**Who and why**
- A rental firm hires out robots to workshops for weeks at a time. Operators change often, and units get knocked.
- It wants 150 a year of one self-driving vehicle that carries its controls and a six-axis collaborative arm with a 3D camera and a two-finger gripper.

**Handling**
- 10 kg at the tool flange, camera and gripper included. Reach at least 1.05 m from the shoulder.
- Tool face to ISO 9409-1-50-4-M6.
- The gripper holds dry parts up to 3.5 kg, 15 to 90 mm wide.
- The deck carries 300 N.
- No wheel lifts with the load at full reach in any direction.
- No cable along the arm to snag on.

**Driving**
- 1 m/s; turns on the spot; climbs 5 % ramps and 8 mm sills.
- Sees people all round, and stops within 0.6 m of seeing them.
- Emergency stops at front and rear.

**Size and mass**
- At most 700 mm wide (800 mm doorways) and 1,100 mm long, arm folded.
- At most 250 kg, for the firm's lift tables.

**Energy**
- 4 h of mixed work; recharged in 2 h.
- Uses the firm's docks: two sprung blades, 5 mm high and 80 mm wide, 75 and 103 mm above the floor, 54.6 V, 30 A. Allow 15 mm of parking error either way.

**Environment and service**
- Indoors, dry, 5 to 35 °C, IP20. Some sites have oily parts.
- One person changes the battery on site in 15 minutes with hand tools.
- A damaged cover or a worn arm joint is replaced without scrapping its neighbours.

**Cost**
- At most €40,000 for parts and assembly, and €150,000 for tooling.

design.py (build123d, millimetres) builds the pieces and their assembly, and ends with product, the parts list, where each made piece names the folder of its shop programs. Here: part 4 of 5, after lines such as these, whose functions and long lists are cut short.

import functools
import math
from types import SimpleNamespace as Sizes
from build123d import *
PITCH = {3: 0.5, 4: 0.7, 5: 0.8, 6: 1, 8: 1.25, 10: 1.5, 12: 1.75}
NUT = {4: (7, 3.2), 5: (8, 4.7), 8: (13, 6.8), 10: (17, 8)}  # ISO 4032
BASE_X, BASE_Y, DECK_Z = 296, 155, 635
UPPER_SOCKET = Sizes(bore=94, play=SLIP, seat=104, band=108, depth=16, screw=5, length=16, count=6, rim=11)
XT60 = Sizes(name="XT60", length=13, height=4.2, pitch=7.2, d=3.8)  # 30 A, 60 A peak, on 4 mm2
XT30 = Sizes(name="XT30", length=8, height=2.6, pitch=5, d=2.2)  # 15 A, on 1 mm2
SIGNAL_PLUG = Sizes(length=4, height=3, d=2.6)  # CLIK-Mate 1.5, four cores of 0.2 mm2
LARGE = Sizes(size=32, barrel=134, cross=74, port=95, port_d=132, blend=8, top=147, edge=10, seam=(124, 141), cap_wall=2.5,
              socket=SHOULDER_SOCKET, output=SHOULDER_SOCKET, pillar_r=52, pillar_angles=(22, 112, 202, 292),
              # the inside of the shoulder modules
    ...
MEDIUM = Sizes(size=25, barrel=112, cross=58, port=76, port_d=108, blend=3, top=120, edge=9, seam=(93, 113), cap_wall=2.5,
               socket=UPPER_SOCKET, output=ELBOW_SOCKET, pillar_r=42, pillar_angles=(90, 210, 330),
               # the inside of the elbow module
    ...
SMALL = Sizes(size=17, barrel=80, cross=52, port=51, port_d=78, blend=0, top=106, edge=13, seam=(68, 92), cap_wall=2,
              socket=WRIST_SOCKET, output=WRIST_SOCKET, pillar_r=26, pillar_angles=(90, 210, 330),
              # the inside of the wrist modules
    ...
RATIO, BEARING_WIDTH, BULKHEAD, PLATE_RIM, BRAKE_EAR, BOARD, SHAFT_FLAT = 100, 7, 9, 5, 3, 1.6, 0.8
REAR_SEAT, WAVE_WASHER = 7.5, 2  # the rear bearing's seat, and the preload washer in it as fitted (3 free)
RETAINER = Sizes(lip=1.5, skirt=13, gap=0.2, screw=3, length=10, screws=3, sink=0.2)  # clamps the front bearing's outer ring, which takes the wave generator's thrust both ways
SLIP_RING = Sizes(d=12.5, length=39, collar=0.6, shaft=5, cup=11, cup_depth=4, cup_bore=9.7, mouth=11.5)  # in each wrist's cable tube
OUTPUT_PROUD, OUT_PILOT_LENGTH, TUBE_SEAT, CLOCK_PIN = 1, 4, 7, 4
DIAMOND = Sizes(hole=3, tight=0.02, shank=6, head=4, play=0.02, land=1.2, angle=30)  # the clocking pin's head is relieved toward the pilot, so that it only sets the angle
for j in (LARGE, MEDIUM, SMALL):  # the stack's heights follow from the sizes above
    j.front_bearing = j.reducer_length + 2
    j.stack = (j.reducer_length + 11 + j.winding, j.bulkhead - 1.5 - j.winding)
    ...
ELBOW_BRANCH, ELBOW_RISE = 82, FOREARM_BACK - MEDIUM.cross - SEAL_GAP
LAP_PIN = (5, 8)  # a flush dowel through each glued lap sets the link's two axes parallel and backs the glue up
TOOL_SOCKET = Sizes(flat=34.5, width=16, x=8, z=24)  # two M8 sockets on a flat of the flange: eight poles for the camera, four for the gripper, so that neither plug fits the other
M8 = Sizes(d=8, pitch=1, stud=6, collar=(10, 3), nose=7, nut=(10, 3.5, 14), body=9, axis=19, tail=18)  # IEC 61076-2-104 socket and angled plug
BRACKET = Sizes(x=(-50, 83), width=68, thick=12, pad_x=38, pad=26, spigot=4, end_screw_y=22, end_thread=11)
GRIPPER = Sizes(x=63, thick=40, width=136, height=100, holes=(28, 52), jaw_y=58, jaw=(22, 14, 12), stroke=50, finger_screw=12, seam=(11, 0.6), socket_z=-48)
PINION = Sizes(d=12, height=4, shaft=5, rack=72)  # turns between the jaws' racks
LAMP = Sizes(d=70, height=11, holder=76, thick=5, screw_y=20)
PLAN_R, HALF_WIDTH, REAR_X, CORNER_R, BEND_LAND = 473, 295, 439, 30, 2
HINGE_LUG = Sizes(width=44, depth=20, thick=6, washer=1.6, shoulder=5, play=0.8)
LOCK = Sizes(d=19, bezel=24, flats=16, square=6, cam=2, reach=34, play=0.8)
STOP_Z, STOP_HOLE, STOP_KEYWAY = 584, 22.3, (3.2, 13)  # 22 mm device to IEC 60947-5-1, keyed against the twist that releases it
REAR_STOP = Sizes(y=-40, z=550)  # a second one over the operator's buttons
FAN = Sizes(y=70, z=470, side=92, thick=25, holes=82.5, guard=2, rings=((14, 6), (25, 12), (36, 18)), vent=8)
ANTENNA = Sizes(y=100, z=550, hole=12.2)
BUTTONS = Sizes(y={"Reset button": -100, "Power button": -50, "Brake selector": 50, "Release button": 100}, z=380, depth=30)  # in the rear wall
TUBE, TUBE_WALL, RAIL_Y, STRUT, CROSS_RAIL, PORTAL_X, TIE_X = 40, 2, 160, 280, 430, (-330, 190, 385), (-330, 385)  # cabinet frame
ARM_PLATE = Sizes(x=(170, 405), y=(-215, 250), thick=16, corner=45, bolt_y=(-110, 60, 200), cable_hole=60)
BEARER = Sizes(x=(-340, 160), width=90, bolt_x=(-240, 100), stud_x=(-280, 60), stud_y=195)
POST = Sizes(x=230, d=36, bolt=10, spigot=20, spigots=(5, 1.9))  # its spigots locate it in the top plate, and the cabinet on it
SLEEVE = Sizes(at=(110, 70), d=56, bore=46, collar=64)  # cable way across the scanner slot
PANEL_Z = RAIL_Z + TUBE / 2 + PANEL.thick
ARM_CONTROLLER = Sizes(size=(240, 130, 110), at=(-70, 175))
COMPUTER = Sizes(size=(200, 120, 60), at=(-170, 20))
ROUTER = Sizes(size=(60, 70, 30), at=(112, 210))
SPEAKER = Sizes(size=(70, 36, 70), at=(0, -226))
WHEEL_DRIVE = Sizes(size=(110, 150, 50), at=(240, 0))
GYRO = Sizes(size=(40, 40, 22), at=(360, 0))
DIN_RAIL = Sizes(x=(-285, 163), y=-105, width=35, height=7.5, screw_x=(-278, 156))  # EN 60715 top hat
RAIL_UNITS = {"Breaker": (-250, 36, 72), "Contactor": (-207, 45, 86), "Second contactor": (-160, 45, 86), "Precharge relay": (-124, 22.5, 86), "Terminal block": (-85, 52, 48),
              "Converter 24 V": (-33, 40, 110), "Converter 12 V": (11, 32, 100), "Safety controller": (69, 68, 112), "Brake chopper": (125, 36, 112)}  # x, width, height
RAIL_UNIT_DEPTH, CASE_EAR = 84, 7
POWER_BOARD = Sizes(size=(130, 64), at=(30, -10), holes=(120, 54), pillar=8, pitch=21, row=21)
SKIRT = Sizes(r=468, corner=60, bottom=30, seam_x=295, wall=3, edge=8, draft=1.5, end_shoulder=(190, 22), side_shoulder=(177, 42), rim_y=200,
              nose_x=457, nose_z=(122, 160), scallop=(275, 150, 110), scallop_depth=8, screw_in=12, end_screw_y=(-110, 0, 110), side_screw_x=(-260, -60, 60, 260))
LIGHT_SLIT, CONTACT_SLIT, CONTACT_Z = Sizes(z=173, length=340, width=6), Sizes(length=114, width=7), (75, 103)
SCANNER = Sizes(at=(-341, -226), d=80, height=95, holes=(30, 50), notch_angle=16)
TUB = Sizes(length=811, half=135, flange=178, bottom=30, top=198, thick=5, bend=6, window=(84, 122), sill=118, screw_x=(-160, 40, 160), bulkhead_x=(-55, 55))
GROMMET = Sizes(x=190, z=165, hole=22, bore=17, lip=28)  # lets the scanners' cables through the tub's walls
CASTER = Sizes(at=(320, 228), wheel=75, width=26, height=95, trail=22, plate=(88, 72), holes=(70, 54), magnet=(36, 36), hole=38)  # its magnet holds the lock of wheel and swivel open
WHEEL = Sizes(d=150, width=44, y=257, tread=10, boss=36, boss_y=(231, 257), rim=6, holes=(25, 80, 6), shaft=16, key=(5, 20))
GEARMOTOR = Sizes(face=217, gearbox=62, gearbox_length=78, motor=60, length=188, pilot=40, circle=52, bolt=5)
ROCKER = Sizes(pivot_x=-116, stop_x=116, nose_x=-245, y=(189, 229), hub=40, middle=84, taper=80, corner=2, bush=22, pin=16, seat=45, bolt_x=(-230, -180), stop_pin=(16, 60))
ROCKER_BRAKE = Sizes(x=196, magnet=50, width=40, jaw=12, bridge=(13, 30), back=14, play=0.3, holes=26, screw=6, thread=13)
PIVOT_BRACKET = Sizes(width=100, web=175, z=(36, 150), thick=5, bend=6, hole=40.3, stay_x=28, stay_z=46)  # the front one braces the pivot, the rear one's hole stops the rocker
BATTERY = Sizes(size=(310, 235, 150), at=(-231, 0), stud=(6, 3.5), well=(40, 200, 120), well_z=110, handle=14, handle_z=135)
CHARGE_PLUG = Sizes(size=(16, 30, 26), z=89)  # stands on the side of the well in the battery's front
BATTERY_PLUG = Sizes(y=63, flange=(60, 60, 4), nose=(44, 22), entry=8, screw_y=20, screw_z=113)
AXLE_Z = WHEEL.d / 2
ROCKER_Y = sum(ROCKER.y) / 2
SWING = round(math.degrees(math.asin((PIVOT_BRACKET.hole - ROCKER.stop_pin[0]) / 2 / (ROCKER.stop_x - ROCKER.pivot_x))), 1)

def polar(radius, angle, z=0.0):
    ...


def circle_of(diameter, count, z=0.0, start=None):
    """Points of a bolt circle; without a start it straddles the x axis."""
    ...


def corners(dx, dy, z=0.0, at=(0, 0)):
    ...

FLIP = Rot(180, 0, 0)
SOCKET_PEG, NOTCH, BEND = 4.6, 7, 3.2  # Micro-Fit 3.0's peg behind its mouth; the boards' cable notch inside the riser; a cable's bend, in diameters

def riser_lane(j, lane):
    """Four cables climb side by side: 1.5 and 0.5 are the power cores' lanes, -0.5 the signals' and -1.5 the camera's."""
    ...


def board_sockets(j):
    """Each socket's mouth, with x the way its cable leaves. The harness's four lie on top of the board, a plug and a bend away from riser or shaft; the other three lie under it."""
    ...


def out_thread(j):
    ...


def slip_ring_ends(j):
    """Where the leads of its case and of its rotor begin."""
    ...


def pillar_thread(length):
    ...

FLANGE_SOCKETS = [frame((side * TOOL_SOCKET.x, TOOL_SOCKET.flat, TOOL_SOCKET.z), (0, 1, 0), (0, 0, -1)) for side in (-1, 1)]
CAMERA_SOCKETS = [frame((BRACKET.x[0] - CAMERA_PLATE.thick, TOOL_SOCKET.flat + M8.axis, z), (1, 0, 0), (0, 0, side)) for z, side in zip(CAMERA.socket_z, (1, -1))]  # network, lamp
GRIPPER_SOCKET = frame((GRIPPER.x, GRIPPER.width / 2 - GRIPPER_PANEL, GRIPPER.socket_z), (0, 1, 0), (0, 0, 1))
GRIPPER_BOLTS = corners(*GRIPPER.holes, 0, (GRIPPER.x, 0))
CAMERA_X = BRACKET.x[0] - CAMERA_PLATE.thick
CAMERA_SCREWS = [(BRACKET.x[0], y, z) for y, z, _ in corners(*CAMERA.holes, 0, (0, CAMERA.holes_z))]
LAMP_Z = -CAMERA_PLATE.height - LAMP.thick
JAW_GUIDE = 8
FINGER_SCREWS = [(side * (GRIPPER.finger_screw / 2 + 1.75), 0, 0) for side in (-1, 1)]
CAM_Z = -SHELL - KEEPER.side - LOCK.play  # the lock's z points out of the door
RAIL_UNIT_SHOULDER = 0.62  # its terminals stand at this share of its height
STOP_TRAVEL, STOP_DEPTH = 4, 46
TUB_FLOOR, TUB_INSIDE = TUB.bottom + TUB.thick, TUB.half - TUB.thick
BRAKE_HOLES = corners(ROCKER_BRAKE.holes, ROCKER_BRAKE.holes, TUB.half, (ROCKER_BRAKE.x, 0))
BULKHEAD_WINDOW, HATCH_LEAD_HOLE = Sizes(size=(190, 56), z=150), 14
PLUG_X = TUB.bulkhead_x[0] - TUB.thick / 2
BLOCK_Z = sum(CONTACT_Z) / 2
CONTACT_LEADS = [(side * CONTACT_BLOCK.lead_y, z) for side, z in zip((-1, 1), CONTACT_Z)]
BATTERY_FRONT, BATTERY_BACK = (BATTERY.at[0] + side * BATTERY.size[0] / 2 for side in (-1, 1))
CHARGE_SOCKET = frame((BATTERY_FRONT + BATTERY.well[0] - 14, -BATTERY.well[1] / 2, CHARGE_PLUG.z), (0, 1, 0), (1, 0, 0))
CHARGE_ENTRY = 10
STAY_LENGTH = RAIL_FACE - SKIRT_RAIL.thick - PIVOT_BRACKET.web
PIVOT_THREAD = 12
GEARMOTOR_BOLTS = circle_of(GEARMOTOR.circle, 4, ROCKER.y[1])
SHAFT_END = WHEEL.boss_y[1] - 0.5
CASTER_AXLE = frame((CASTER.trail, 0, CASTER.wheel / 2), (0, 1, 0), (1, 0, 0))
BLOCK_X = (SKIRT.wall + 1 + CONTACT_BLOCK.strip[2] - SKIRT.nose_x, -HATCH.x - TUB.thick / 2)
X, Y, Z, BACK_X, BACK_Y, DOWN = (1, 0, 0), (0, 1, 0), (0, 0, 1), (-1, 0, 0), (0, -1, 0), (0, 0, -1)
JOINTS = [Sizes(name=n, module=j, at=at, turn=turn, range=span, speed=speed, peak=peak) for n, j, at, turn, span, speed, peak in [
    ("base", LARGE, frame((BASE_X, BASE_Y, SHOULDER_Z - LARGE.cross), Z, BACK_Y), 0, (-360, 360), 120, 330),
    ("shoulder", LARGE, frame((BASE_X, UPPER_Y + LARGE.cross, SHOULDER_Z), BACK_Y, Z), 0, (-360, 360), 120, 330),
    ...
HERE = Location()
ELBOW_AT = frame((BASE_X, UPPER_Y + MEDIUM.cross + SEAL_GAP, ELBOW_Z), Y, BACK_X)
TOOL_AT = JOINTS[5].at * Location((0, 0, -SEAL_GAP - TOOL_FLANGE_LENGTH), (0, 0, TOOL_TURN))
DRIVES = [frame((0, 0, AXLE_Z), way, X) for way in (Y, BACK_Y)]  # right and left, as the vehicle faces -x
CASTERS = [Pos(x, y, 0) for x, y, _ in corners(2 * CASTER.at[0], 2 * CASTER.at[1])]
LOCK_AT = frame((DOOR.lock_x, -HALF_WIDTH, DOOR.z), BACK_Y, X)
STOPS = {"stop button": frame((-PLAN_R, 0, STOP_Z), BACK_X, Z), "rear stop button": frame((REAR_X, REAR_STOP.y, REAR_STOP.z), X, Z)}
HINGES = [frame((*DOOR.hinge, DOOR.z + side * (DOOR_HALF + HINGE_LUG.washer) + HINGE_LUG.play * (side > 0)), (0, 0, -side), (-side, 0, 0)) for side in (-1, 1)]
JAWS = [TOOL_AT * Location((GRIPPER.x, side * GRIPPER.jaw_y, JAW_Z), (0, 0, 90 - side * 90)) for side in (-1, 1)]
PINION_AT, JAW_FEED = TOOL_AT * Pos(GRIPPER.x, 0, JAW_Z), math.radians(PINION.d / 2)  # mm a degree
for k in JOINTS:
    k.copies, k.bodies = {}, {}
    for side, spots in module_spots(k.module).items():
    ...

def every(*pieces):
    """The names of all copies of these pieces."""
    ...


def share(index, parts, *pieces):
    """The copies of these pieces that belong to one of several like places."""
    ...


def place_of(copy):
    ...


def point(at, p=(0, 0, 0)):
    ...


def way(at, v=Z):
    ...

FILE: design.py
# ================================================================ cables
# Rail      Source                                           Volts  Amps  Feeds
# charge    dock, through the two contact strips             54.6   30    battery (its own switch keeps the strips dead off the dock)
# main      battery, through the breaker; power button on it 48     63    terminal block, both converters, the contactors, the release button
# drives    main, through both contactors in series          48     63    wheel drive 2 x 20 A peak; arm controller, which gives the harness 30 A, 50 A for 5 s; brake chopper at 58 V
# wrists    drives, through the fuse on the elbow's board    48     10    the three wrist bridges, through six rings of 2 A a pole in each slip ring
# safe      main, through both contactors' second poles,     48     2     each drive board's 24 V converter, and so its brake and gate drivers; no motor can feed it
#           or through the release button
# standby   main, not switched                               48     2, 3  each drive board's 3.3 V logic and encoder, and the gripper; the wheel drive's logic and brake outputs
# control   24 V converter, through the power board's fuses  24     10    computer, arm controller, safety controller, fans, speaker, light strip
# network   12 V converter                                   12     5     router
#
# Consumer               Driver or input                          Cable
# six joint motors       three-phase bridge on its drive board    motor lead; the boards hang on one harness from the arm controller: two power cores, and signals (standby, safe, CAN)
# six joint brakes       brake switch on its drive board          brake lead; they close when the safe rail falls, whatever the firmware or the motors do
# six dual encoders      SPI input of its drive board             encoder lead
# gripper                standby rail and CAN, at wrist 3's board the harness's last length to the four-pole M8 socket in the tool flange, then a plugged cable; it keeps its grip through a stop
# camera, lamp           computer's network port, with 24 V       camera cable to the flange's eight-pole M8 socket, then a plugged cable; plugged lamp lead from the camera's flash output
# two wheel motors       wheel drive, with its brake outputs      motor and brake cable, encoder cable
# two rocker brakes,     wheel drive's other two brake outputs    one lead a side to the rocker brake, and from there to both casters (22 W); they close with the wheel brakes, at standstill
#   four caster locks
# two stop buttons       safety controller's inputs               stop cables; at once it sends safe stop 1 to arm controller and wheel drive, each on its own cable, and 0.8 s later
#                                                                 it drops both contactors and the wheel drive's torque
# two contactors         safety controller's delayed outputs      coil leads; a feedback lead from each mirror contact, so that a welded contact blocks the reset
# precharge relay        safety controller's output               coil and feedback lead; it bridges the second contactor through 22 ohms
# reset button           safety controller's input                button cable; it closes the first contactor, precharges for 0.5 s, closes the second, and starts no motion
# release button         main, on a fuse of its own               feed lead; held with the drives dead, one contact feeds the safe rail at the arm controller, the other the wheel drive's
#                                                                 release input: wheels, rockers and casters are free, and the chosen joint sinks slowly against its shorted motor
# brake selector         arm controller's inputs                  selector cable; it chooses the one arm brake that the release opens
# power button           battery's on/off input                   button cable to the drawer connector
# battery's gauge        computer's CAN port                      data cable to the drawer connector: state of charge, current, temperature, charging
# two scanners           safety controller's inputs and 24 V      scanner cables; network cables bring their scans through the router to the computer
# gyroscope              computer's serial port and 24 V          gyroscope cable
# fans, speaker, light   power board's switched outputs           one lead each; the computer sets them through the signal cable
#
# The wheel drive holds the vehicle to 1 m/s. From there its stop ramp of 1.5 m/s2 (12 N m a wheel) takes 0.67 s; with 0.1 s of response that is 0.43 m, inside the scanners' field of 0.7 m.
# The links hold about 3 mF: precharge draws 2.5 A at most, and leaves under 0.1 V across the second contactor. The first closes on no load.
# The terminal block fuses each branch for its cable. All leads end in keyed plugs; the charging leads are soldered to their strips, and their slack lies in the battery's well.
# Up to wrist 1 the harness is loose, fine-stranded silicone cores without a jacket, each cut 20 mm longer than its way, so that they wind round each other when a joint turns.
# The camera cable is rated for torsion. Under the caps of base and shoulder it lies in a flat coil that takes a turn either way by bending; the elbow's 165 degrees spread over 0.7 m of it.
# It has an in-line M8 plug (10 across) in the foot and in each tube, so that a joint can be changed; it is drawn as one length
# In the wrists nothing twists: every lead ends on a slip ring, and the camera's pairs go from one to the next through latching plugs of 7 x 4 under the caps.
# Each module gets its shaft's leads on the bench. They are drawn up the next module's riser as that is joined, the largest plug first, and only then do the boards go on.
# A motor's crimped contacts pass the bulkhead singly, and then click into their shell; so do those of the tool sockets, whose plugs lie in the flange's hollow.
# Motor, brake and encoder leads are plugged with the board lifted, and lie down round the brake as it is turned into place.
BLACK, RED, BLUE, ORANGE, GREY, YELLOW, GREEN = (f"{colour} plastic" for colour in ("black", "red", "blue", "orange", "grey", "yellow", "green"))
CAMERA_CABLE, CAMERA_OVER = 3, 10.4
CAMERA_COIL = Sizes(over=13, radii=(22, 32), start=270, step=45, steps=17)  # over the capacitors of base and shoulder


def cable(d, finish, knots):
    """A cable along (body, point) knots, bent round each with BEND diameters of radius."""
    spots = [Vector(p) for _, p in knots]
    ways = [(b - a).normalized() for a, b in zip(spots, spots[1:])]
    through = [(knots[0][0], spots[0], ways[0])]
    for (body, _), spot, before, after in zip(knots[1:], spots[1:], ways, ways[1:]):
        back = max(BEND * d * math.tan(math.radians(before.get_angle(after)) / 2), d)
        through += [(body, spot - before * back, before), (body, spot + after * back, after)]
    through.append((knots[-1][0], spots[-1], ways[-1]))
    apart = [one for one, ahead in zip(through, through[1:]) if (one[1] - ahead[1]).dot(one[2]) < -1] + through[-1:]
    return {"d": d, "finish": finish, "through": [[body, [round(v, 1) for v in spot], [round(v, 3) for v in heading]] for body, spot, heading in apart]}


def fixed_to(body, at, *spots):
    return [(body, point(at, p)) for p in spots]


def in_vehicle(*spots):
    return fixed_to("vehicle", HERE, *spots)


def module_ways(k):
    """The knots of a joint's two power cores and signal lead, from its sockets outward, and of the camera cable from the shaft to the port.
    In a wrist those in the shaft end on the slip ring's rotor; onward then has the knots from its case, the camera's last."""
    j, sockets, inside = k.module, board_sockets(k.module), functools.partial(fixed_to, k.housing, k.at)
    top, (port_plug, shaft_plug), c = j.board_z + BOARD, j.plugs, CAMERA_COIL
    (case, rotor), lanes = slip_ring_ends(j), [(0, -shaft_plug.pitch / 2), (0, shaft_plug.pitch / 2), (j.lane, 0), (-j.lane, 0)]
    climb = lambda lane, z: inside((*riser_lane(j, lane), z), (*riser_lane(j, lane), j.cross))
    sink = lambda lane, z: inside((*lane, z)) + (inside((*lane, rotor)) if j is SMALL else fixed_to(k.output, k.at, (*lane, 0)))
    over = top + (c.over if j is LARGE else CAMERA_OVER)
    coil = [polar(c.radii[0] + (c.radii[1] - c.radii[0]) * n / c.steps, c.start + n * c.step, over) for n in range(c.steps + 1)] if j is LARGE else []

    def to_port(socket, plug, across, lane):
        return inside(point(sockets[socket], (0, across, top + plug.height))) + climb(lane, top + plug.height)

    def to_shaft(socket, plug, lane):
        return inside(point(sockets[socket], (0, lane[1], top + plug.height))) + sink(lane, top + plug.height)

    return Sizes(port=[*(to_port("port", port_plug, pole * port_plug.pitch / 2, 1 + pole * j.side / 2) for pole in (-1, 1)), to_port("port signals", SIGNAL_PLUG, 0, -0.5)],
                 shaft=[*(to_shaft("shaft", shaft_plug, lane) for lane in lanes[:2]), to_shaft("shaft signals", SIGNAL_PLUG, lanes[2])],
                 camera=sink(lanes[3], over)[::-1] + inside(*coil) + climb(-1.5, over), onward=[fixed_to(k.output, k.at, (*lane, case), (*lane, 0)) for lane in lanes])


def module_leads(k):
    j, sockets, inside = k.module, board_sockets(k.module), functools.partial(fixed_to, k.housing, k.at)
    (before, after), motor = j.pillar_angles[-3:-1], j.lead_hole * 0.7
    coil, low, on_reader, track = j.floor + BRAKE_EAR + 3.5, j.board_z - 10, j.reader + BOARD + 3.5, j.encoder_socket - 2

    def lead(d, colour, socket, straight, *spots):
        return cable(d, colour, inside(*spots, *(point(sockets[socket], (x, 0, j.board_z - 1.2 - d / 2)) for x in (straight, 0))))

    past = lambda pillar, d, *steps: [polar(j.room / 2 - d / 2 - 0.3, pillar + step, low) for step in steps]
    return [lead(motor, ORANGE, "motor", 9 + motor, *(polar(j.lead_r, j.lead_angle, z) for z in (j.stack[1] + j.winding, low)), *past(after, motor, -20, 0, 18)),
            lead(1.5, BLUE, "brake", 6, polar(j.brake / 2, before - 60, coil), polar(j.brake / 2 + 8, before - 60, coil), *past(before, 1.5, -25, -2)),
            lead(1, GREY, "encoder", 4, polar(track, 0, j.reader + BOARD), *(polar(track, angle, on_reader) for angle in range(0, 120, 30)))]


def top_of(unit, x, y, floor=PANEL_Z):
    """A socket on a case's top, x and y from its middle."""
    return (unit.at[0] + x, unit.at[1] + y, floor + unit.size[2])


def terminal(name, row, x):
    middle, _, height = RAIL_UNITS[name]
    return (middle + x, DIN_RAIL.y + row * (RAIL_UNIT_DEPTH / 2 - 10), PANEL_Z + DIN_RAIL.height + height * RAIL_UNIT_SHOULDER)


POWER_SOCKETS = ["supply", "computer", "arm controller", "safety controller", "signals", "fan 1", "fan 2", "speaker", "light strip"]


def power_socket(name):
    """Where that socket stands on the power board: five in the first row, four in the second."""
    row, column = divmod(POWER_SOCKETS.index(name), 5)
    return ((column - 2 + row / 2) * POWER_BOARD.pitch, (2 * row - 1) * POWER_BOARD.row)


def on_power_board(name):
    x, y = power_socket(name)
    return (POWER_BOARD.at[0] + x, POWER_BOARD.at[1] + y, PANEL_Z + POWER_BOARD.pillar + BOARD)

def tooling_cables():
    """From the tool flange to camera and gripper, and from the camera to the lamp; all lie behind the bracket."""
    tail = lambda socket: point(socket, (M8.tail, 0, M8.axis))
    link = lambda start, z, end: fixed_to("tool", TOOL_AT, start, (*start[:2], z), (*end[:2], z), end)
    to_lamp, lamp_z = tail(CAMERA_SOCKETS[1]), LAMP_Z - LAMP.height / 2
    rim = polar(LAMP.d / 2, math.degrees(math.atan2(to_lamp[1], to_lamp[0])), lamp_z)
    return [*(cable(4, BLACK, link(tail(start), -BRACKET.thick - 2, tail(end))) for start, end in zip(FLANGE_SOCKETS, (CAMERA_SOCKETS[0], GRIPPER_SOCKET))),
            cable(3, BLACK, fixed_to("tool", TOOL_AT, to_lamp, (*to_lamp[:2], lamp_z), rim))]


def arm_cables():
    base, shoulder, elbow, *wrists = [module_ways(k) for k in JOINTS]
    to_foot = lambda start, z, x, y: in_vehicle(start, (*start[:2], z), (PORTAL_X[1] + TUBE, RAIL_Y - 1.5 * TUBE, z), (BASE_X + x, BASE_Y + y, z), (BASE_X + x, BASE_Y + y, DECK_Z))
    round_elbow = lambda off: fixed_to("forearm", ELBOW_AT, (0, off, ELBOW_RISE / 3), (ELBOW_RISE / 6, off, ELBOW_RISE * 5 / 6), (ELBOW_RISE * 2 / 3, off, ELBOW_RISE))
    to_socket = lambda socket, x, y: fixed_to("tool", TOOL_AT, (x, y, TOOL_SOCKET.z), point(socket, (0, 0, -M8.stud)))
    out = []
    for n, (colour, heavy, light, x, y, in_flange) in enumerate(((BLUE, XT60, XT30, -4, 0, (0, -2.5)), (RED, XT60, XT30, 4, 0, None), (GREY, SIGNAL_PLUG, SIGNAL_PLUG, 0, -6, (3, 0)))):
        upper = [to_foot(top_of(ARM_CONTROLLER, 84 + 8 * n, -61), 484 + 6 * n, x, y) + base.shaft[n][::-1], base.port[n] + shoulder.shaft[n][::-1], shoulder.port[n] + elbow.port[n][::-1]]
        lower = [elbow.shaft[n] + round_elbow(4 * n - 2) + wrists[0].port[n][::-1], *(knots for a, b in zip(wrists, wrists[1:]) for knots in (a.shaft[n], a.onward[n] + b.port[n][::-1]))]
        last = [wrists[2].shaft[n], wrists[2].onward[n] + to_socket(FLANGE_SOCKETS[1], *in_flange)] if in_flange else []  # the gripper takes ground and signals only
        out += [cable(heavy.d, colour, knots) for knots in upper] + [cable(light.d, colour, knots) for knots in lower + last]
    camera = [[*to_foot(top_of(COMPUTER, 80, 56), 510, 0, 6), *base.camera, *shoulder.camera, *elbow.camera[::-1], *round_elbow(-6), *wrists[0].camera[::-1]],
              *(a.onward[3] + b.camera[::-1] for a, b in zip(wrists, wrists[1:])), wrists[2].onward[3] + to_socket(FLANGE_SOCKETS[0], -3, 0)]
    return [*out, *(cable(CAMERA_CABLE, GREEN, knots) for knots in camera), *(lead for k in JOINTS for lead in module_leads(k)), *tooling_cables()]


def base_cables():
    breaker, first, second, precharge, block, to_24, to_12, safety, chopper = (functools.partial(terminal, name) for name in RAIL_UNITS)
    computer, controller, router = (functools.partial(top_of, unit) for unit in (COMPUTER, ARM_CONTROLLER, ROUTER))
    drive, board = functools.partial(top_of, WHEEL_DRIVE, floor=TUB_FLOOR), on_power_board
    window, lane, lock_lane = BULKHEAD_WINDOW.z, RAIL_Y, PIVOT_BRACKET.z[1] + 6
    motor_top, motor_back = AXLE_Z + GEARMOTOR.motor / 2, GEARMOTOR.face - GEARMOTOR.length

    def over(start, z, *rest):
        """Up from a terminal to height z, across, and on."""
        return [start, (*start[:2], z), (*rest[0][:2], z), *rest]

    def in_sleeve(angle, *heights):
        x, y, _ = polar(SLEEVE.bore / 2 - 7, angle)
        return [(SLEEVE.at[0] + x, SLEEVE.at[1] + y, z) for z in heights]

    def down(start, z, angle, low, *rest):
        """From a terminal down the sleeve, at that angle of its bore, to height low, and on."""
        return over(start, z, *in_sleeve(angle, low), *rest)

    def into(end, z):
        return (*end[:2], z), end

    def outside(side, dx, dz=0):
        """Through the grommet, into the lane beside the tub."""
        return (GROMMET.x + dx, side * (TUB.half - 25), GROMMET.z + dz), (GROMMET.x + dx, side * (lane - 2 * dx), GROMMET.z + dz)

    def scanner(side, dx):
        x, y = -side * SCANNER.at[0] + side * dx, -side * SCANNER.at[1]
        return *outside(side, dx, -2), (x, side * (lane - 2 * dx), GROMMET.z), (x, y - side * SCANNER.d / 2, GROMMET.z)

    def button(name, dy=0, dz=0):
        return [(x, BUTTONS.y[name] + dy, BUTTONS.z + dz) for x in (PORTAL_X[-1] - TUBE, REAR_X - BUTTONS.depth)]

    def on_brake(side, dx, y):
        """A terminal on top of a rocker brake's magnet."""
        return ROCKER_BRAKE.x + dx, side * y, AXLE_Z + math.sqrt((ROCKER_BRAKE.magnet / 2) ** 2 - dx ** 2)

    def to_caster(side, end):
        """Over the brackets, and down to the side of a caster's magnet."""
        x, y, z = end * (CASTER.at[0] - CASTER.magnet[0]), side * CASTER.at[1], CASTER.height + 25
        return (x, y, lock_lane), (x, y, z), (end * (CASTER.at[0] - CASTER.magnet[0] / 2), y, z)

    def from_brake(side, dx):
        start = on_brake(side, dx, TUB.half + 11)
        return start, (*start[:2], lock_lane)

    def charging(y, z):
        """From a strip through the hatch, and in a loop to the plug."""
        x, end_y, end_z = point(CHARGE_SOCKET, (0, 0, CHARGE_PLUG.size[1] - CHARGE_ENTRY))
        turn_y = BATTERY.well[1] / 2 - 20
        return [(BLOCK_X[0], y, z), (BATTERY_FRONT - 3, y, z), (BATTERY_FRONT - 3, turn_y, z), (x, turn_y, z), (x, end_y, end_z + (z - BLOCK_Z) / 2)]

    light_end = polar(SKIRT.r - SKIRT.wall - 5, 180 + math.degrees(math.asin(lane / SKIRT.r)), LIGHT_SLIT.z)
    runs = [
        # 48 V
        *((4.5, colour, charging(y, z)) for colour, (y, z) in zip((BLUE, RED), CONTACT_LEADS)),
        *((7, colour, down(breaker(1, x), 470 + x, angle, window, (PLUG_X, BATTERY_PLUG.y + y, window))) for colour, x, angle, y in ((RED, -9, 160, 7), (BLUE, 9, 200, -7))),
        *((7, colour, over(breaker(-1, x), z, block(-1, 6 - x))) for colour, x, z in ((RED, -9, 430), (BLUE, 9, 420))),
        (7, RED, over(block(-1, -18), 400, first(-1, -10))), (7, RED, over(first(1, 0), 400, second(1, 0))), (7, RED, over(second(1, -14), 412, block(1, -18))),
        (8, BLACK, down(block(1, -6), 450, 0, 120, *into(drive(-40, 71), 120))), (8, BLACK, over(block(1, 4), 450, controller(-30, -61))), (6, BLACK, over(block(-1, 23), 474, chopper(-1, 0))),
        (4, BLACK, over(block(1, 13), 400, to_24(1, 0))), (4, BLACK, over(block(1, 21), 412, to_12(1, 0))),
        (2.5, ORANGE, over(block(-1, -10), 388, first(-1, 0))), (2.5, ORANGE, over(first(1, 12), 388, second(1, 12))), (2.5, ORANGE, over(second(-1, -10), 466, controller(-60, -61))),
        (2.5, RED, over(second(1, 6), 392, precharge(1, -5))), (2.5, RED, over(precharge(1, 5), 392, block(1, -12))),
        (2.5, ORANGE, over(block(-1, 6), 460, controller(-45, -61))), (3, ORANGE, down(block(1, -24), 440, 108, 104, *into(drive(-40, 55), 104))),
        (3, BLACK, [*button("Power button")[::-1], *in_sleeve(253, BUTTONS.z, window + 12), (PLUG_X, BATTERY_PLUG.y, window + 12)]),
        # 24 V and 12 V
        (4, GREY, over(to_24(-1, 0), 440, board("supply"))), (3, GREY, over(to_12(-1, 0), 446, router(-15, -25))),
        (4, GREY, over(board("computer"), 390, computer(90, -56))), (4, GREY, over(board("arm controller"), 430, controller(70, -61))), (3, GREY, over(board("safety controller"), 400, safety(1, -24))),
        (3, GREY, over(board("signals"), 382, computer(90, 0))), (3, GREY, over(board("speaker"), 452, top_of(SPEAKER, 20, 0))),
        *((3, GREY, over(board(f"fan {n}"), FAN.z - 70 - 6 * n, (REAR_X - FAN.thick / 2, side * FAN.y, FAN.z - FAN.side / 2))) for n, side in ((1, -1), (2, 1))),
        (3, GREY, down(board("light strip"), 350, 235, GROMMET.z + 4, *outside(-1, 0, 4), (-TUB.length / 2, -lane, GROMMET.z + 8), light_end)),
        # safety
        (5, YELLOW, over(safety(1, -14), 520, (-PLAN_R + 90, 0, STOP_Z), (STOP_DEPTH - PLAN_R, 0, STOP_Z))), (4, YELLOW, over(safety(-1, 26), 436, *button("Reset button"))),
        (5, YELLOW, [safety(1, 10), (*safety(1, 10)[:2], REAR_STOP.z), *((x, REAR_STOP.y, REAR_STOP.z) for x in (PORTAL_X[-1] - TUBE, REAR_X - STOP_DEPTH))]),
        (3, YELLOW, over(safety(-1, -26), 462, first(-1, 10))), (3, YELLOW, over(safety(-1, -16), 456, second(-1, 10))), (3, YELLOW, over(safety(-1, -6), 450, precharge(-1, 0))),
        (3, YELLOW, over(first(-1, 18), 482, safety(-1, -31))), (3, YELLOW, over(second(-1, 18), 468, safety(-1, -21))),
        *((5, YELLOW, down(safety(1, 10 + 6 * side), 420 + 4 * side, 180 - 90 * side, GROMMET.z - 2, *scanner(side, -4))) for side in (-1, 1)),
        (3, YELLOW, over(safety(1, -5), 444, controller(40, -61))), (3, YELLOW, down(safety(1, 31), 432, 26, 110, *into(drive(-20, 55), 110))),
        (4, YELLOW, down(safety(1, 26), 404, 320, 130, *into(drive(-20, 71), 130))),
        # brake release
        (2.5, ORANGE, over(block(-1, -24), 492, *button("Release button", -5, 4))), (2.5, ORANGE, over(controller(-75, -61), 476, *button("Release button", 5, 4))),
        (3, YELLOW, [*button("Release button", 0, -5)[::-1], *in_sleeve(340, BUTTONS.z - 5, 112), *into(drive(20, 71), 112)]),
        (4, GREY, over(controller(55, -61), 464, *button("Brake selector"))),
        # rocker brakes and rear casters
        *((3, BLUE, over(drive(GROMMET.x - WHEEL_DRIVE.at[0], side * 40), GROMMET.z - 6.3, on_brake(side, GROMMET.x - ROCKER_BRAKE.x, lane))) for side in (-1, 1)),
        *((3, BLUE, [*from_brake(side, 10), *to_caster(side, 1)]) for side in (-1, 1)),
        # data
        (5, GREEN, over(router(-15, 0), 440, computer(50, 56))), (5, GREEN, over(router(-15, 20), 452, controller(100, 61))),
        (5, GREEN, over(router(0, -25), 462, safety(-1, 5))), (3, GREEN, down(computer(35, 56), 426, 180, window - 12, (PLUG_X, BATTERY_PLUG.y, window - 12))),
        *((5, GREEN, down(router(0, 10 * side), 358 + 4 * side, 180 - 112 * side, GROMMET.z - 2, *scanner(side, 4))) for side in (-1, 1)),
        *((3, BLACK, [*over(router(15, 15 * side), ANTENNA.z + 4 * side - 30, (PORTAL_X[1] - TUBE, side * ANTENNA.y, ANTENNA.z)), (REAR_X - 14, side * ANTENNA.y, ANTENNA.z)]) for side in (-1, 1)),
        (4, GREEN, down(computer(65, 56), 396, 125, 140, *into(drive(0, 71), 140))), (3, GREEN, down(computer(90, 28), 376, 45, 148, *into(top_of(GYRO, 0, 0, TUB_FLOOR), 148)))]
    motors = [cable(d, colour, fixed_to(f"{hand} rocker", HERE, (0, side * y, motor_top), (0, side * y, window)) + in_vehicle((WHEEL_DRIVE.at[0] - 70, side * y / 2, window + 15), *into(drive(x, side * 12), window - 20)))
              for hand, side in zip(HANDS, (1, -1)) for d, colour, y, x in ((7, ORANGE, motor_back + 28, -30), (5, GREEN, motor_back + 12, -10))]
    front_casters = [cable(3, BLUE, in_vehicle(*from_brake(side, -14), (ROCKER.bolt_x[1], side * (TUB.half + 11), lock_lane)) + fixed_to(f"{hand} rocker", HERE, *to_caster(side, -1)))
                     for hand, side in zip(HANDS, (1, -1))]
    return [cable(d, colour, in_vehicle(*spots)) for d, colour, spots in runs] + motors + front_casters


def cables():
    return arm_cables() + base_cables()


# ================================================================ pieces, bodies, joints and the order of assembly
STEEL, SHEET, ALUMINIUM, CASTING = "mild steel S235", "steel DC01", "aluminium 6061-T6", "aluminium A356"
WHITE, FRAME_GREY, ANODISED = "white paint", "dark grey paint", "aluminium"


def made(name, material, finish, folder=None, **more):
    return {name: {"folder": folder or name.lower().replace(" ", "_"), "material": material, "finish": finish, **more}}


def bought(name, what, grams=None, finish=None, material=None, threads=None, **more):
    words = {"bought": what, "grams": grams, "finish": finish, "material": material, "threads": threads, **more}
    return {name: {word: value for word, value in words.items() if value}}


def thread(d, start, run, male=False, pitch=None):
    return {"male": male, "d": d, "pitch": pitch or PITCH[d], "from": list(start), "to": [a + b for a, b in zip(start, run)]}


def coupling(socket, male=True):
    """The thread of an M8 socket's nose, or of the nut that goes on it."""
    start, end = point(socket, (0, 0, M8.collar[1] if male else M8.nut[1])), point(socket, (0, 0, M8.collar[1] + M8.nose))
    return thread(M8.d, start, [b - a for a, b in zip(start, end)], male, M8.pitch)


def pillar(name, length, stud=6):
    return bought(name, f"hexagon pillar M3 x {length}, male-female", round(length * 0.15, 1), "brass", "brass",
                  [thread(3, (0, 0, 0), (0, 0, -stud), male=True), thread(3, (0, 0, length), (0, 0, -pillar_thread(length)))])


# motor watts and continuous N m at standstill, brake N m, and grams of: the reducer's five parts, stator, magnets, brake, its disc, a rotor bearing
MODULE_RATINGS = {32: (750, 3.5, 3.5, (680, 990, 715, 120, 300), 1000, 280, 280, 60, 27), 25: (400, 1.45, 1.6, (375, 485, 440, 70, 140), 450, 90, 150, 40, 24),
                  17: (150, 0.44, 0.6, (150, 165, 150, 35, 50), 145, 36, 60, 20, 18)}

GEAR_TORQUES = {32: (281, 433), 25: (140, 204), 17: (51, 70)}


def module_pieces(j):
    n, (watts, torque, holding, gear, stator, magnets, brake, disc, bearing) = j.size, MODULE_RATINGS[j.size]
    reducer = f"strain wave reducer size {n}, {RATIO}:1, hollow, high-torque series, {GEAR_TORQUES[n][0]} N m average, {GEAR_TORQUES[n][1]} N m repeated peak, with crossed roller output bearing and shaft seal"
    motor, stop = f"frameless servo motor {j.stator} mm, 48 V {watts} W, {torque} N m", f"spring-applied brake 24 V 6 W, {holding} N m, bore {j.bearing[0]}"
    encoder, ball = f"dual magnetic absolute encoder, 19 bit, 3.3 V, with a bearing seat in its reader, bore {j.tube[0]}", f"BEARING {j.bearing[2]}" if j is SMALL else f"sealed ball bearing {j.bearing[2]}-2RS"
    guide, slip_ring = f"sealed thin-section ball bearing {j.guide[1]}-2RS", f"capsule slip ring {SLIP_RING.d} mm, 60 V, 24 rings of 2 A, eight of them for gigabit network, with a soft driving sleeve"
    weigh = lambda part: None if j is SMALL else round(bearing * part)
    rings = {**bought(f"Slip ring case {n}", slip_ring, 10, "black plastic"), **bought(f"Slip ring rotor {n}", slip_ring, 3, "black rubber", "TPE")} if j is SMALL else {}
    return {
        **made(f"Housing {n}", CASTING, WHITE), **made(f"Cap {n}", "ABS", "white plastic"), **made(f"Output flange {n}", ALUMINIUM, ANODISED), **made(f"Cable tube {n}", "alloy steel 42CrMo4", "steel"),
        **made(f"Rotor shaft {n}", "steel C45", "steel"), **made(f"Bearing plate {n}", ALUMINIUM, "aluminium"), **made(f"Bearing retainer {n}", ALUMINIUM, "aluminium"), **made(f"Drive board {n}", "FR4", "green"),
        **bought(f"Output bearing outer ring {n}", reducer, gear[0], "steel", "steel"),
        **bought(f"Output bearing inner ring {n}", reducer, gear[1], "steel", "steel", [thread(j.out_bolt, p, (0, 0, out_thread(j))) for p in circle_of(j.out_circle, j.out_bolts, -OUTPUT_PROUD)]),
        **bought(f"Circular spline {n}", reducer, gear[2], "blackened steel", "steel"), **bought(f"Flexspline {n}", reducer, gear[3], "steel", "steel"), **bought(f"Wave generator {n}", reducer, gear[4], "steel", "steel"),
        **bought(f"Stator {n}", motor, stator, "copper", "steel"), **bought(f"Magnet ring {n}", motor, magnets, "blackened steel", "steel"),
        **bought(f"Rotor bearing outer ring {n}", ball, weigh(0.7), "steel"), **bought(f"Rotor bearing inner ring {n}", ball, weigh(0.3), "steel"),
        **bought(f"Wave washer {n}", f"bearing preload wave washer {j.bearing[1]} mm, 3 mm free, {2 * j.bearing[1]} N at {WAVE_WASHER} mm fitted", 1, "blackened steel", "spring steel"),
        **bought(f"Brake {n}", stop, brake, "blackened steel", "steel"), **bought(f"Brake disc {n}", stop, disc, "steel", "steel"),
        **bought(f"Encoder reader {n}", encoder, 10, "green plastic"), **bought(f"Motor encoder ring {n}", encoder, 12, "black plastic", "steel"), **bought(f"Output encoder ring {n}", encoder, 10, "black plastic", "steel"),
        **made(f"Seal {n}", "rubber NBR", "black rubber"), **bought(f"Shaft seal {n}", reducer, 2, "black rubber", "rubber FKM"),
        **bought(f"Guide bearing outer ring {n}", guide, round(j.tube[0] * 0.17, 1), "steel", "steel"), **bought(f"Guide bearing inner ring {n}", guide, round(j.tube[0] * 0.09, 1), "steel", "steel"),
        **rings, **bought(f"Shaft grommet {n}", f"slit cable grommet {j.tube[1]} mm", 0.5, "black rubber", "rubber EPDM"), **bought(f"Retainer screw {n}", f"ISO10642 M{RETAINER.screw}x{RETAINER.length}"),
        **bought(f"Reducer bolt {n}", f"ISO4762 M{j.bolt}x{j.bolt_length}"), **bought(f"Output bolt {n}", f"ISO4762 M{j.out_bolt}x{j.out_length}"),
        **bought(f"Clocking pin {n}", f"diamond locating pin, hardened, head {CLOCK_PIN} x {DIAMOND.head}, press-fit shank {DIAMOND.hole} x {DIAMOND.shank}", 0.6, "steel", "steel"),
        **pillar(f"Brake pillar {n}", j.pillars[0], 8), **pillar(f"Board pillar {n}", j.pillars[1]), **pillar(f"Cap pillar {n}", j.pillars[2]), **bought(f"Cap screw {n}", "ISO7380 M3x8", finish="steel")}


def pieces():
    caster, lock, stop = "swivel caster 75 mm, polyurethane, 120 kg, with power-off lock of wheel and swivel, 24 V 6 W", "quarter-turn cam lock 19 mm", "emergency stop switch 22 mm, twist release, 2 NC, 24 V"
    gearmotor = "servo gear motor 48 V 400 W, planetary 20:1, with encoder and power-off brake"
    base_stop = f"spring-applied brake 24 V 6 W, 2 N m, bore {LARGE.bearing[0]}"  # slips before the tyres do
    camera = "3D camera 24 V 12 W, fed through its network cable, with an eight-pole M8 socket for that and a three-pole one for a 24 V lamp"
    gripper = "servo gripper 48 V 15 W, rack and pinion, 100 mm stroke, 140 N, with power-off brake, CAN terminator and four-pole M8 socket"
    eight, four, three = "eight poles, 30 V 1.5 A", "four poles, 60 V DC 4 A", "three poles, 60 V DC 4 A"  # M8 to IEC 61076-2-104
    screws = {"Caster bolt": "ISO4762 M6x10", "Gear motor bolt": "ISO4762 M5x20", "Wheel screw": "ISO4762 M6x16", "Caster arm bolt": "ISO4762 M8x50", "Stop pin": "ISO2338 16x60", "Battery bolt": "ISO4762 M5x8",
              "Vane screw": "ISO4762 M6x16", "Rocker brake screw": "ISO4762 M6x16", "Hatch screw": "ISO7380 M5x12", "Plug screw": "ISO7380 M5x10", "Guard screw": "ISO7380 M4x10", "Skirt rail screw": "ISO10642 M5x16", "Guide screw": "ISO7380 M4x16",
              "Counterweight bolt": "ISO4762 M8x16", "Floor screw": "TAPPING 4.8x13", "Lap pin": f"ISO2338 {LAP_PIN[0]}x{LAP_PIN[1]}",
              "Tub unit screw": "ISO7380 M4x8", "Block bolt": "ISO4762 M5x20", "Strip screw": "ISO10642 M4x12", "Scanner screw": "ISO7380 M4x10", "Scanner bracket screw": "ISO7380 M5x10",
              "Top plate screw": "ISO7380 M5x12", "Post bolt": "ISO4762 M10x120", "Cover screw": "ISO7380 M4x10", "Plate bolt": "ISO4762 M8x55", "Plate nut": "ISO4032 M8",
              "Panel screw": "TAPPING 4.8x13", "Unit screw": "ISO7380 M4x8", "Power board screw": "ISO7380 M3x6", "Deck nut": "ISO4032 M5", "Hinge washer": "NYLON M6",
              "Cam screw": "ISO7380 M4x8", "Fan screw": "ISO7380 M4x10", "Foot bolt": "ISO4762 M8x30", "Foot pin": "ISO2338 6x20", "Shoulder socket screw": "ISO10642 M6x16",
              "Elbow socket screw": "ISO10642 M5x16", "Wrist socket screw": "ISO10642 M3x10", "Tool pin": "ISO2338 6x12", "Tool bolt": "ISO4762 M6x16", "Camera plate bolt": "ISO4762 M5x12",
              "Camera screw": "ISO4762 M4x10", "Holder screw": "ISO7380 M4x12", "Lamp screw": "ISO7380 M4x12", "Gripper bolt": "ISO4762 M4x30", "Finger screw": "ISO4762 M3x10"}
    lists = [
        *(made(name, STEEL, FRAME_GREY) for name in ("Tub", "Bulkhead", "Hatch", "Hatch lug", "Caster bracket", "Pivot boss", "Pivot bracket", "Scanner bracket", "Counterweight", "Base rail", "Top rail", "Strut", "Portal rail", "Rail spacer")),
        *(made(name, SHEET, WHITE) for name in ("Floor", "Shell", "Deck", "Door")), *(made(name, STEEL, WHITE) for name in ("Top plate", "Hinge lug", "Door keeper")),
        *(made(name, STEEL, "zinc steel") for name in ("Post", "Caster arm", "Rocker vane", "Skirt rail", "Lock cam")), made("Electrical plate", "galvanised steel DX51D", "zinc steel"),
        *(made(name, ALUMINIUM, ANODISED) for name in ("Rocker", "Tool flange", "Tool bracket", "Camera plate", "Lamp holder")), made("Finger", "aluminium 7075-T6", ANODISED),
        *(made(name, ALUMINIUM, "aluminium") for name in ("Wheel hub", "Arm plate", "Deck bearer")),
        *(made(f"{limb} {part}", ALUMINIUM, WHITE) for limb in ("Upper arm", "Forearm") for part in ("root", "tube", "plug")), made("Foot", CASTING, WHITE), made("Elbow", CASTING, WHITE),
        *(made(name, "ABS", "white plastic") for name in ("Front cover", "Rear cover", "Side cover")), *(made(name, "acetal (POM)", "black plastic") for name in ("Contact block", "Cable sleeve", "Battery guide")),
        *(made(name, "silicone", "white plastic") for name in ("Shoulder band", "Upper arm band", "Elbow band", "Wrist band")),
        made("Upper arm root band", "silicone", "#9a9a96 rubber", "shoulder_band"), made("Forearm root band", "silicone", "#9a9a96 rubber"),
        made("Bush", "phosphor bronze", "bronze"), made("Contact strip", "copper", "nickel"), made("Power board", "FR4", "green"),
        made("Tyre", "rubber NR", "dark grey rubber"),
        *(module_pieces(j) for j in (LARGE, MEDIUM, SMALL)), *(bought(name, what, finish="steel" if what.startswith("ISO") else None) for name, what in screws.items()), pillar("Power board pillar", POWER_BOARD.pillar),
        bought("Caster plate", caster, 480, "zinc steel", "steel"), bought("Caster fork", caster, 270, "zinc steel", "steel"), bought("Caster wheel", caster, 190, "dark grey plastic"),
        bought("Base brake", base_stop, 280, "#2050b0 paint", "steel"), bought("Base brake disc", base_stop, 60, "steel", "steel"),
        bought("Rocker brake", "spring-applied floating caliper brake for a 4 mm disc, centring itself over 2 mm either way, holding 600 N, magnet 24 V 10 W", 850, "blackened steel", "steel",
               [thread(ROCKER_BRAKE.screw, p, (0, 0, ROCKER_BRAKE.thread)) for p in BRAKE_HOLES]),
        bought("Gear motor", gearmotor, 3000, "black paint", "aluminium", [thread(5, (x, y, GEARMOTOR.face), (0, 0, -11)) for x, y, _ in GEARMOTOR_BOLTS]),
        bought("Gear motor shaft", gearmotor, 175, "steel", "steel", [thread(6, (0, 0, SHAFT_END), (0, 0, -16))]),
        bought("Key", "parallel key DIN 6885 A 5 x 5 x 20", 4, "steel", "steel"), bought("Wheel washer", "shaft end washer 6.6 x 26 x 3", 12, "zinc steel", "steel"),
        bought("Cover washer", "rubber washer 4.3 x 10 x 1.2", 0.1, "black rubber", "rubber EPDM"), bought("Block washer", "large washer ISO 7093, 5.3 x 15 x 1.2", 1.5, "zinc steel", "steel"),
        bought("Pivot screw", "shoulder screw ISO 7379 16 x 60, M12", 145, "blackened steel", "steel", [thread(PIVOT_THREAD, (0, 0, 0), (0, 0, -18), male=True)]),
        bought("Hinge screw", "shoulder screw 6 x 5, M5", 4, "steel", "steel", [thread(5, (0, 0, 0), (0, 0, -HINGE_LUG.thick), male=True)]),
        bought("Battery stud", "shoulder screw 6 x 3.5, M5", 4, "steel", "steel", [thread(5, (0, 0, 0), (0, 0, -TUB.thick), male=True)]),
        bought("Battery plug", "floating drawer connector, two poles, 60 V 100 A, and six signal contacts", 70, "black plastic"), bought("Fan guard", "wire finger guard 92 mm", 18, "chrome", "steel"),
        bought("Charge plug", "keyed push-in plug, two poles, 60 V 45 A", 20, "red plastic"), bought("Light clip", "self-adhesive nylon snap clip, 340 mm long", 4.3, "white plastic"),
        bought("Skirt stay", f"hexagon pillar M5 x {STAY_LENGTH}, male-female", 46, "zinc steel", "steel", [thread(5, (0, 0, 0), (0, 0, -8), male=True), thread(5, (0, 0, STAY_LENGTH), (0, 0, -10))]),
        bought("End bracket", "end bracket with rail clip and clamping screw", 15, "grey plastic"),
        bought("Battery", "LiFePO4 battery pack 48 V 40 Ah, 100 A peak, with protection, fuse, thermistor, coulomb-counting gauge on CAN, handle, on/off input and switched charge port", 19000, "#28405c paint", "steel"),
        bought("Wheel drive", "two-axis servo drive 48 V, 2 x 20 A, with safe stop 1 input, safe torque off, standby supply input, four safe brake outputs of 24 V 1.5 A and brake release input", 900, "black paint", "aluminium"),
        bought("Gyroscope", "gyroscope sensor 24 V 1 W", 70, "#c87820 paint", "aluminium"),
        bought("Scanner", "safety laser scanner 24 V 4 W, 270 degrees, with network output for navigation", 650, "#3c3c3e plastic", None, [thread(4, p, (0, 0, 9)) for p in corners(*SCANNER.holes)]),
        bought("Light strip", "LED strip 24 V 4 W in a smoked profile", 35, "#303034 plastic", "PC"),
        bought("Arm controller", "motion controller 24 V 40 W, six axes, fanless, with safety-rated limits of travel, speed and contact force, safe stop 1 input, brake selector inputs, CAN terminator and a 48 V arm output of 30 A, 50 A peak", 2600, "dark grey paint", "aluminium"), bought("Computer", "industrial computer 24 V 60 W, fanless, with a network port that supplies 24 V 1 A and a CAN port", 1600, "black paint", "aluminium"),
        bought("Router", "wireless router 12 V 6 W, five ports", 200, "#28405c paint", "steel"), bought("Speaker", "voice alarm speaker 24 V 5 W", 150, "black plastic"),
        bought("Mounting rail", "top hat rail EN 60715 35 x 7.5", 160, "zinc steel", "steel"), bought("Breaker", "circuit breaker and main switch 60 V DC 63 A, two poles, with rail clip", 240, "light grey plastic"),
        *(bought(name, "contactor 60 V DC 80 A, two poles and a mirror contact, coil 24 V 4 W, with rail clip", 420, "grey plastic") for name in ("Contactor", "Second contactor")),
        bought("Precharge relay", "precharge relay 60 V DC 6 A, force-guided contacts, coil 24 V 1 W, with a resistor of 22 ohms 25 W, thermal fuse and rail clip", 140, "grey plastic"),
        bought("Terminal block", "distribution terminal block 80 A, three poles, with branch fuses of 40, 30, 10, 3, 3, 2, 2 and 2 A and rail clip", 160, "#c87820 plastic"),
        bought("Converter 24 V", "DC converter 48 V to 24 V 240 W, with rail clip", 650, "aluminium", "aluminium"), bought("Converter 12 V", "DC converter 48 V to 12 V 60 W, with rail clip", 350, "aluminium", "aluminium"),
        bought("Safety controller", "two-channel safety controller 24 V 8 W, with immediate and delayed outputs, feedback inputs, network port and rail clip", 400, "yellow plastic"),
        bought("Brake chopper", "shunt regulator 58 V, 30 A peak, with its resistor, thermal cut-out and rail clip", 450, "aluminium", "aluminium"),
        bought("Deck stud", "STUD M5x25", finish=WHITE), bought("Deck bush", "membrane cable grommet 40 mm", 8, "black rubber", "rubber EPDM"),
        bought("Frame nut", "weld nut DIN 929 M10", 10, FRAME_GREY, "steel", [thread(POST.bolt, (0, 0, 0), (0, 0, NUT[POST.bolt][1]))]),
        *(bought(name, f"cable grommet {d} mm", 2, "black rubber", "rubber EPDM") for name, d in (("Wall grommet", GROMMET.hole), ("Lead bush", HATCH_LEAD_HOLE))),
        bought("Lock body", lock, 25, "chrome", "zinc", [thread(LOCK.d, (0, 0, 0), (0, 0, CAM_Z + 1), True, 1)]), bought("Lock plug", lock, 18, "chrome", "zinc", [thread(4, (0, 0, CAM_Z - LOCK.cam), (0, 0, 10))]),
        bought("Lock nut", "panel nut M19 x 1", 4, "zinc steel", "steel", [thread(LOCK.d, (0, 0, 0), (0, 0, 4), pitch=1)]),
        bought("Stop button body", stop, 30, "yellow plastic", None, [thread(22, (0, 0, 0), (0, 0, -16), True, 1)]), bought("Stop button head", stop, 15, "#d81810 plastic"),
        *(bought(name, f"push switch 22 mm, {kind}", 25, colour, None, [thread(22, (0, 0, 0), (0, 0, -16), True, 1)]) for name, kind, colour in
          (("Reset button", "24 V, 1 NO", "#2050b0 plastic"), ("Power button", "latching, 60 V, 1 NO", "#208040 plastic"), ("Release button", "hold to run, 60 V 2 A, 2 NO", "black plastic"))),
        bought("Brake selector", "selector switch 22 mm, seven positions, 24 V", 30, "black plastic", None, [thread(22, (0, 0, 0), (0, 0, -16), True, 1)]),
        bought("Button nut", "panel nut M22 x 1", 3, "black plastic", None, [thread(22, (0, 0, 0), (0, 0, 6), pitch=1)]),
        bought("Antenna", "puck antenna 2.4 and 5 GHz", 40, "black plastic", None, [thread(12, (0, 0, 0), (0, 0, -14), True, 1)]),
        bought("Antenna nut", "panel nut M12 x 1", 4, "zinc steel", "steel", [thread(12, (0, 0, 0), (0, 0, 4), pitch=1)]),
        bought("Fan", "fan 24 V 3 W, 92 mm", 100, "black plastic", None, [thread(4, p, (0, 0, run)) for z, run in ((0, 12), (FAN.thick, -12)) for p in corners(FAN.holes, FAN.holes, z)]),
        bought("Camera window", camera, 1, "#58b8ff plastic", "PC"), bought("Camera", camera, 850, "black paint", "aluminium", [*(thread(4, (CAMERA_X, y, z), (-8, 0, 0)) for _, y, z in CAMERA_SCREWS), *map(coupling, CAMERA_SOCKETS)]),
        bought("Lamp", "LED ring lamp 24 V 3 W, with lead", 70, "aluminium", "aluminium"),
        *(bought(name, f"M8 panel socket, {poles}, with leads", 5, "nickel", "brass", [coupling(HERE), thread(M8.d, (0, 0, 0), (0, 0, -M8.stud), True, M8.pitch)])
          for name, poles in (("Tool socket", eight), ("Gripper socket", four))),
        *(bought(name, f"angled M8 plug with coupling nut, {poles}, moulded on its cable", 6, "black plastic", None, [coupling(HERE, male=False)])
          for name, poles in (("Tool plug", eight), ("Gripper plug", four), ("Lamp plug", three))),
        bought("Gripper", gripper, 850, "#909490 paint", "aluminium", [*(thread(4, (x, y, -BRACKET.pad), (0, 0, -11)) for x, y, _ in GRIPPER_BOLTS), coupling(GRIPPER_SOCKET)]),
        bought("Gripper pinion", gripper, 6, "steel", "steel"), bought("Jaw", gripper, 30, "steel", "steel", [thread(3, (x, y, -GRIPPER.jaw[2] / 2), (0, 0, 5.5)) for x, y, _ in FINGER_SCREWS])]
    return {name: words for one in lists for name, words in one.items()}


LINKS = ["vehicle", "shoulder link", "upper arm", "forearm", "first wrist link", "second wrist link", "tool"]
for n, k in enumerate(JOINTS):  # base and shoulder turn with their housings; from the elbow on, the housing belongs to the link before
    k.parent, k.child, k.rotor = LINKS[n], LINKS[n + 1], f"{k.name} rotor"
    k.housing, k.output = (k.child, k.parent) if k.module is LARGE else (k.parent, k.child)
HANDS, CORNERS = ("right", "left"), ("front left", "front right", "rear left", "rear right")
TOOLING = ("Tool flange", "Tool pin", "Tool bracket", "Tool bolt", "Tool socket", "Tool plug", "Camera plate", "Camera plate bolt", "Camera", "Camera window", "Camera screw", "Lamp holder", "Holder screw", "Lamp", "Lamp screw", "Lamp plug",
           "Gripper", "Gripper bolt", "Gripper socket", "Gripper plug")


def bodies():
    out = {"vehicle": every("Tub"), "shoulder link": ["Shoulder band-2", *share(1, 3, "Shoulder socket screw")],
           "upper arm": every("Upper arm root", "Upper arm tube", "Upper arm plug", "Upper arm root band", "Upper arm band") + share(0, 2, "Lap pin") + share(2, 3, "Shoulder socket screw") + share(0, 3, "Elbow socket screw"),
           "forearm": every("Elbow", "Forearm root", "Forearm tube", "Forearm plug", "Elbow band", "Forearm root band") + share(1, 2, "Lap pin") + every("Elbow socket screw")[UPPER_SOCKET.count:],
           "first wrist link": [], "second wrist link": [], "tool": every(*TOOLING),
           "door": every("Door", "Lock body", "Lock nut"), "lock": every("Lock plug", "Lock cam", "Cam screw"), **{name: share(n, 2, "Stop button head") for n, name in enumerate(STOPS)}, "gripper pinion": every("Gripper pinion")}
    for n, link in enumerate(LINKS[3:]):
        out[link] += share(n, 4, "Wrist socket screw") + every("Wrist band")[n:n + 1]
    for k in JOINTS:
        out[k.housing] += k.bodies["housing"]
        out[k.output] += k.bodies["output"]
        out[k.rotor] = k.bodies["rotor"]
    for n, hand in enumerate(HANDS):
        out[f"{hand} rocker"] = share(n, 2, "Rocker", "Bush", "Gear motor", "Gear motor bolt", "Stop pin", "Rocker vane", "Vane screw", "Caster arm", "Caster arm bolt") + share(1 - n, 4, "Caster plate", "Caster bolt")
        out[f"{hand} wheel"] = share(n, 2, "Gear motor shaft", "Key", "Wheel hub", "Tyre", "Wheel washer", "Wheel screw")
        out[f"jaw {n + 1}"] = share(n, 2, "Jaw", "Finger", "Finger screw")
    for n, corner in enumerate(CORNERS):
        out[f"{corner} fork"], out[f"{corner} caster"] = share(n, 4, "Caster fork"), share(n, 4, "Caster wheel")
    return out


def joint(name, kind, parent, child, at, **more):
    return {"name": name, "type": kind, "on": parent, "moves": child, "at": point(at), "axis": way(at), **more}

def joints():
    out = []
    for k in JOINTS:
        out += [joint(k.name, "hinge", k.parent, k.child, k.at, range=list(k.range)), joint(k.rotor, "hinge", k.housing, k.rotor, k.at * Pos(0, 0, k.module.bulkhead))]
    for n, (hand, at) in enumerate(zip(HANDS, DRIVES)):
        out += [{**joint(f"{hand} rocker", "hinge", "vehicle", f"{hand} rocker", at * Pos(ROCKER.pivot_x, 0, ROCKER_Y), range=[-SWING, SWING], holds_by="load"), "axis": Y},
                {**joint(f"{hand} wheel", "hinge", f"{hand} rocker", f"{hand} wheel", at * Pos(0, 0, WHEEL.y)), "axis": BACK_Y},
                joint(f"jaw {n + 1}", "slide", "tool", f"jaw {n + 1}", JAWS[n] * Rot(90, 0, 0), range=[0, GRIPPER.stroke])]
    for corner, carrier, at in zip(CORNERS, ("left rocker", "right rocker", "vehicle", "vehicle"), CASTERS):
        out += [joint(f"{corner} swivel", "hinge", carrier, f"{corner} fork", at * Pos(0, 0, CASTER.height - 12)), joint(f"{corner} caster", "hinge", f"{corner} fork", f"{corner} caster", at * CASTER_AXLE)]
    return out + [joint("gripper", "hinge", "tool", "gripper pinion", PINION_AT * Pos(0, 0, JAW_GUIDE + PINION.height + 3) * FLIP, range=[0, int(GRIPPER.stroke / JAW_FEED)]),
                  joint("lock", "hinge", "door", "lock", LOCK_AT, range=[0, 90], holds_by=["Lock plug-1", "Lock body-1"]),
                  joint("door", "hinge", "vehicle", "door", HINGES[1], range=[0, 99], after={"lock": 90}, holds_by="hand"),
                  *(joint(name, "slide", "vehicle", name, at * FLIP, range=[0, STOP_TRAVEL], holds_by=share(n, 2, "Stop button head", "Stop button body")) for n, (name, at) in enumerate(STOPS.items()))]


def joins():
    """Every screw and nut but the caps', covers' and hatches' is set with medium thread locker."""
    out = []
    join = lambda how, ones, others: out.extend([a, b, how] for a in ones for b in others)
    pairs = lambda how, ones, others: out.extend([a, b, how] for a, b in zip(ones, others))
    join("weld", every("Bulkhead", "Caster bracket", "Pivot boss", "Pivot bracket", "Hatch lug"), ["Tub-1"])  # MAG fillets
    pairs("weld", every("Pivot boss"), ["Pivot bracket-1", "Pivot bracket-4"])
    join("weld", every("Strut")[:2], every("Base rail"))
    pairs("weld", every("Strut")[2:], every("Base rail") * 3)
    pairs("weld", every("Strut")[2:], [name for name in every("Portal rail") for _ in range(2)])
    pairs("weld", every("Frame nut"), every("Base rail") * 2)
    pairs("weld", every("Rail spacer"), every("Base rail") * 2 + [name for name in every("Portal rail")[1:] for _ in ARM_PLATE.bolt_y] + [name for name in every("Top rail") for _ in BEARER.bolt_x])
    join("weld", every("Top rail"), every("Portal rail")[:2])
    join("weld", every("Deck", "Hinge lug", "Door keeper"), ["Shell-1"])  # TIG, ground flush outside
    join("press", every("Deck stud"), ["Deck-1"])
    join("press", every("Foot pin"), ["Arm plate-1"])
    join("press", ["Deck bush-1"], ["Arm plate-1"])  # rubber grommets are pushed in, and the seals stretched on, by hand
    join("press", every("Lead bush"), ["Hatch-1"])
    join("press", ["Tool pin-1"], ["Tool bracket-1"])
    join("press", ["Charge plug-1"], ["Battery-1"])  # by hand; its spring contacts grip
    pairs("press", every("Stop pin"), every("Rocker"))
    join("glue", every("Light clip"), ["Front cover-1"])
    join("clamp", ["Light strip-1"], every("Light clip"))
    join("clamp", every(*RAIL_UNITS, "End bracket"), ["Mounting rail-1"])
    pairs("overmould", every("Tyre"), every("Wheel hub"))
    pairs("press", every("Bush"), [name for name in every("Rocker") for _ in range(2)])
    for n, limb in enumerate(("Upper arm", "Forearm")):
        join("glue", every(f"{limb} root", f"{limb} plug"), every(f"{limb} tube"))
        pairs("press", share(n, 2, "Lap pin"), every(f"{limb} root", f"{limb} plug"))
    for k in JOINTS:
        c = k.copies
        join("glue", c["Stator"], c["Housing"])
        join("glue", c["Magnet ring"] + c["Wave generator"] + c["Brake disc"] + c["Motor encoder ring"], c["Rotor shaft"])  # of the brake disc, only its splined hub
        join("press", c["Output flange"] + c["Guide bearing inner ring"], c["Cable tube"])
        join("press", c["Guide bearing outer ring"], c["Encoder reader"])
        join("glue", c["Output encoder ring"] + c.get("Slip ring case", []), c["Cable tube"])
        join("press", c.get("Slip ring rotor", []), c["Drive board"])
        join("press", c["Rotor bearing inner ring"], c["Rotor shaft"])
        join("press", c["Bearing plate"], c["Housing"])
        pairs("press", c["Shaft grommet"], c["Output flange"] + c["Cable tube"])
        join("press", c["Clocking pin"] + c["Seal"], c["Output flange"])
    return out


def put(copies, towards, travel):
    return {"put": [copies] if isinstance(copies, str) else copies, "from": list(towards), "travel": travel}


def along_path(copies, *moves):
    return {"put": copies, "path": [list(move) for move in moves]}


def drive_in(copies, travel=70):
    """Screws, nuts and pillars, each along its own axis; those that stand alike go in one step."""
    steps = {}
    for copy in copies:
        steps.setdefault(tuple(way(place_of(copy))), []).append(copy)
    return [put(names, towards, travel) for towards, names in steps.items()]


def group(name, first, *steps):
    return {"group": name, "steps": [{"put": [first] if isinstance(first, str) else first}, *steps]}


def stretched(band):
    return {"put": [band], "in_place": "opened"}  # slipped over the link beforehand, then stretched onto its seat
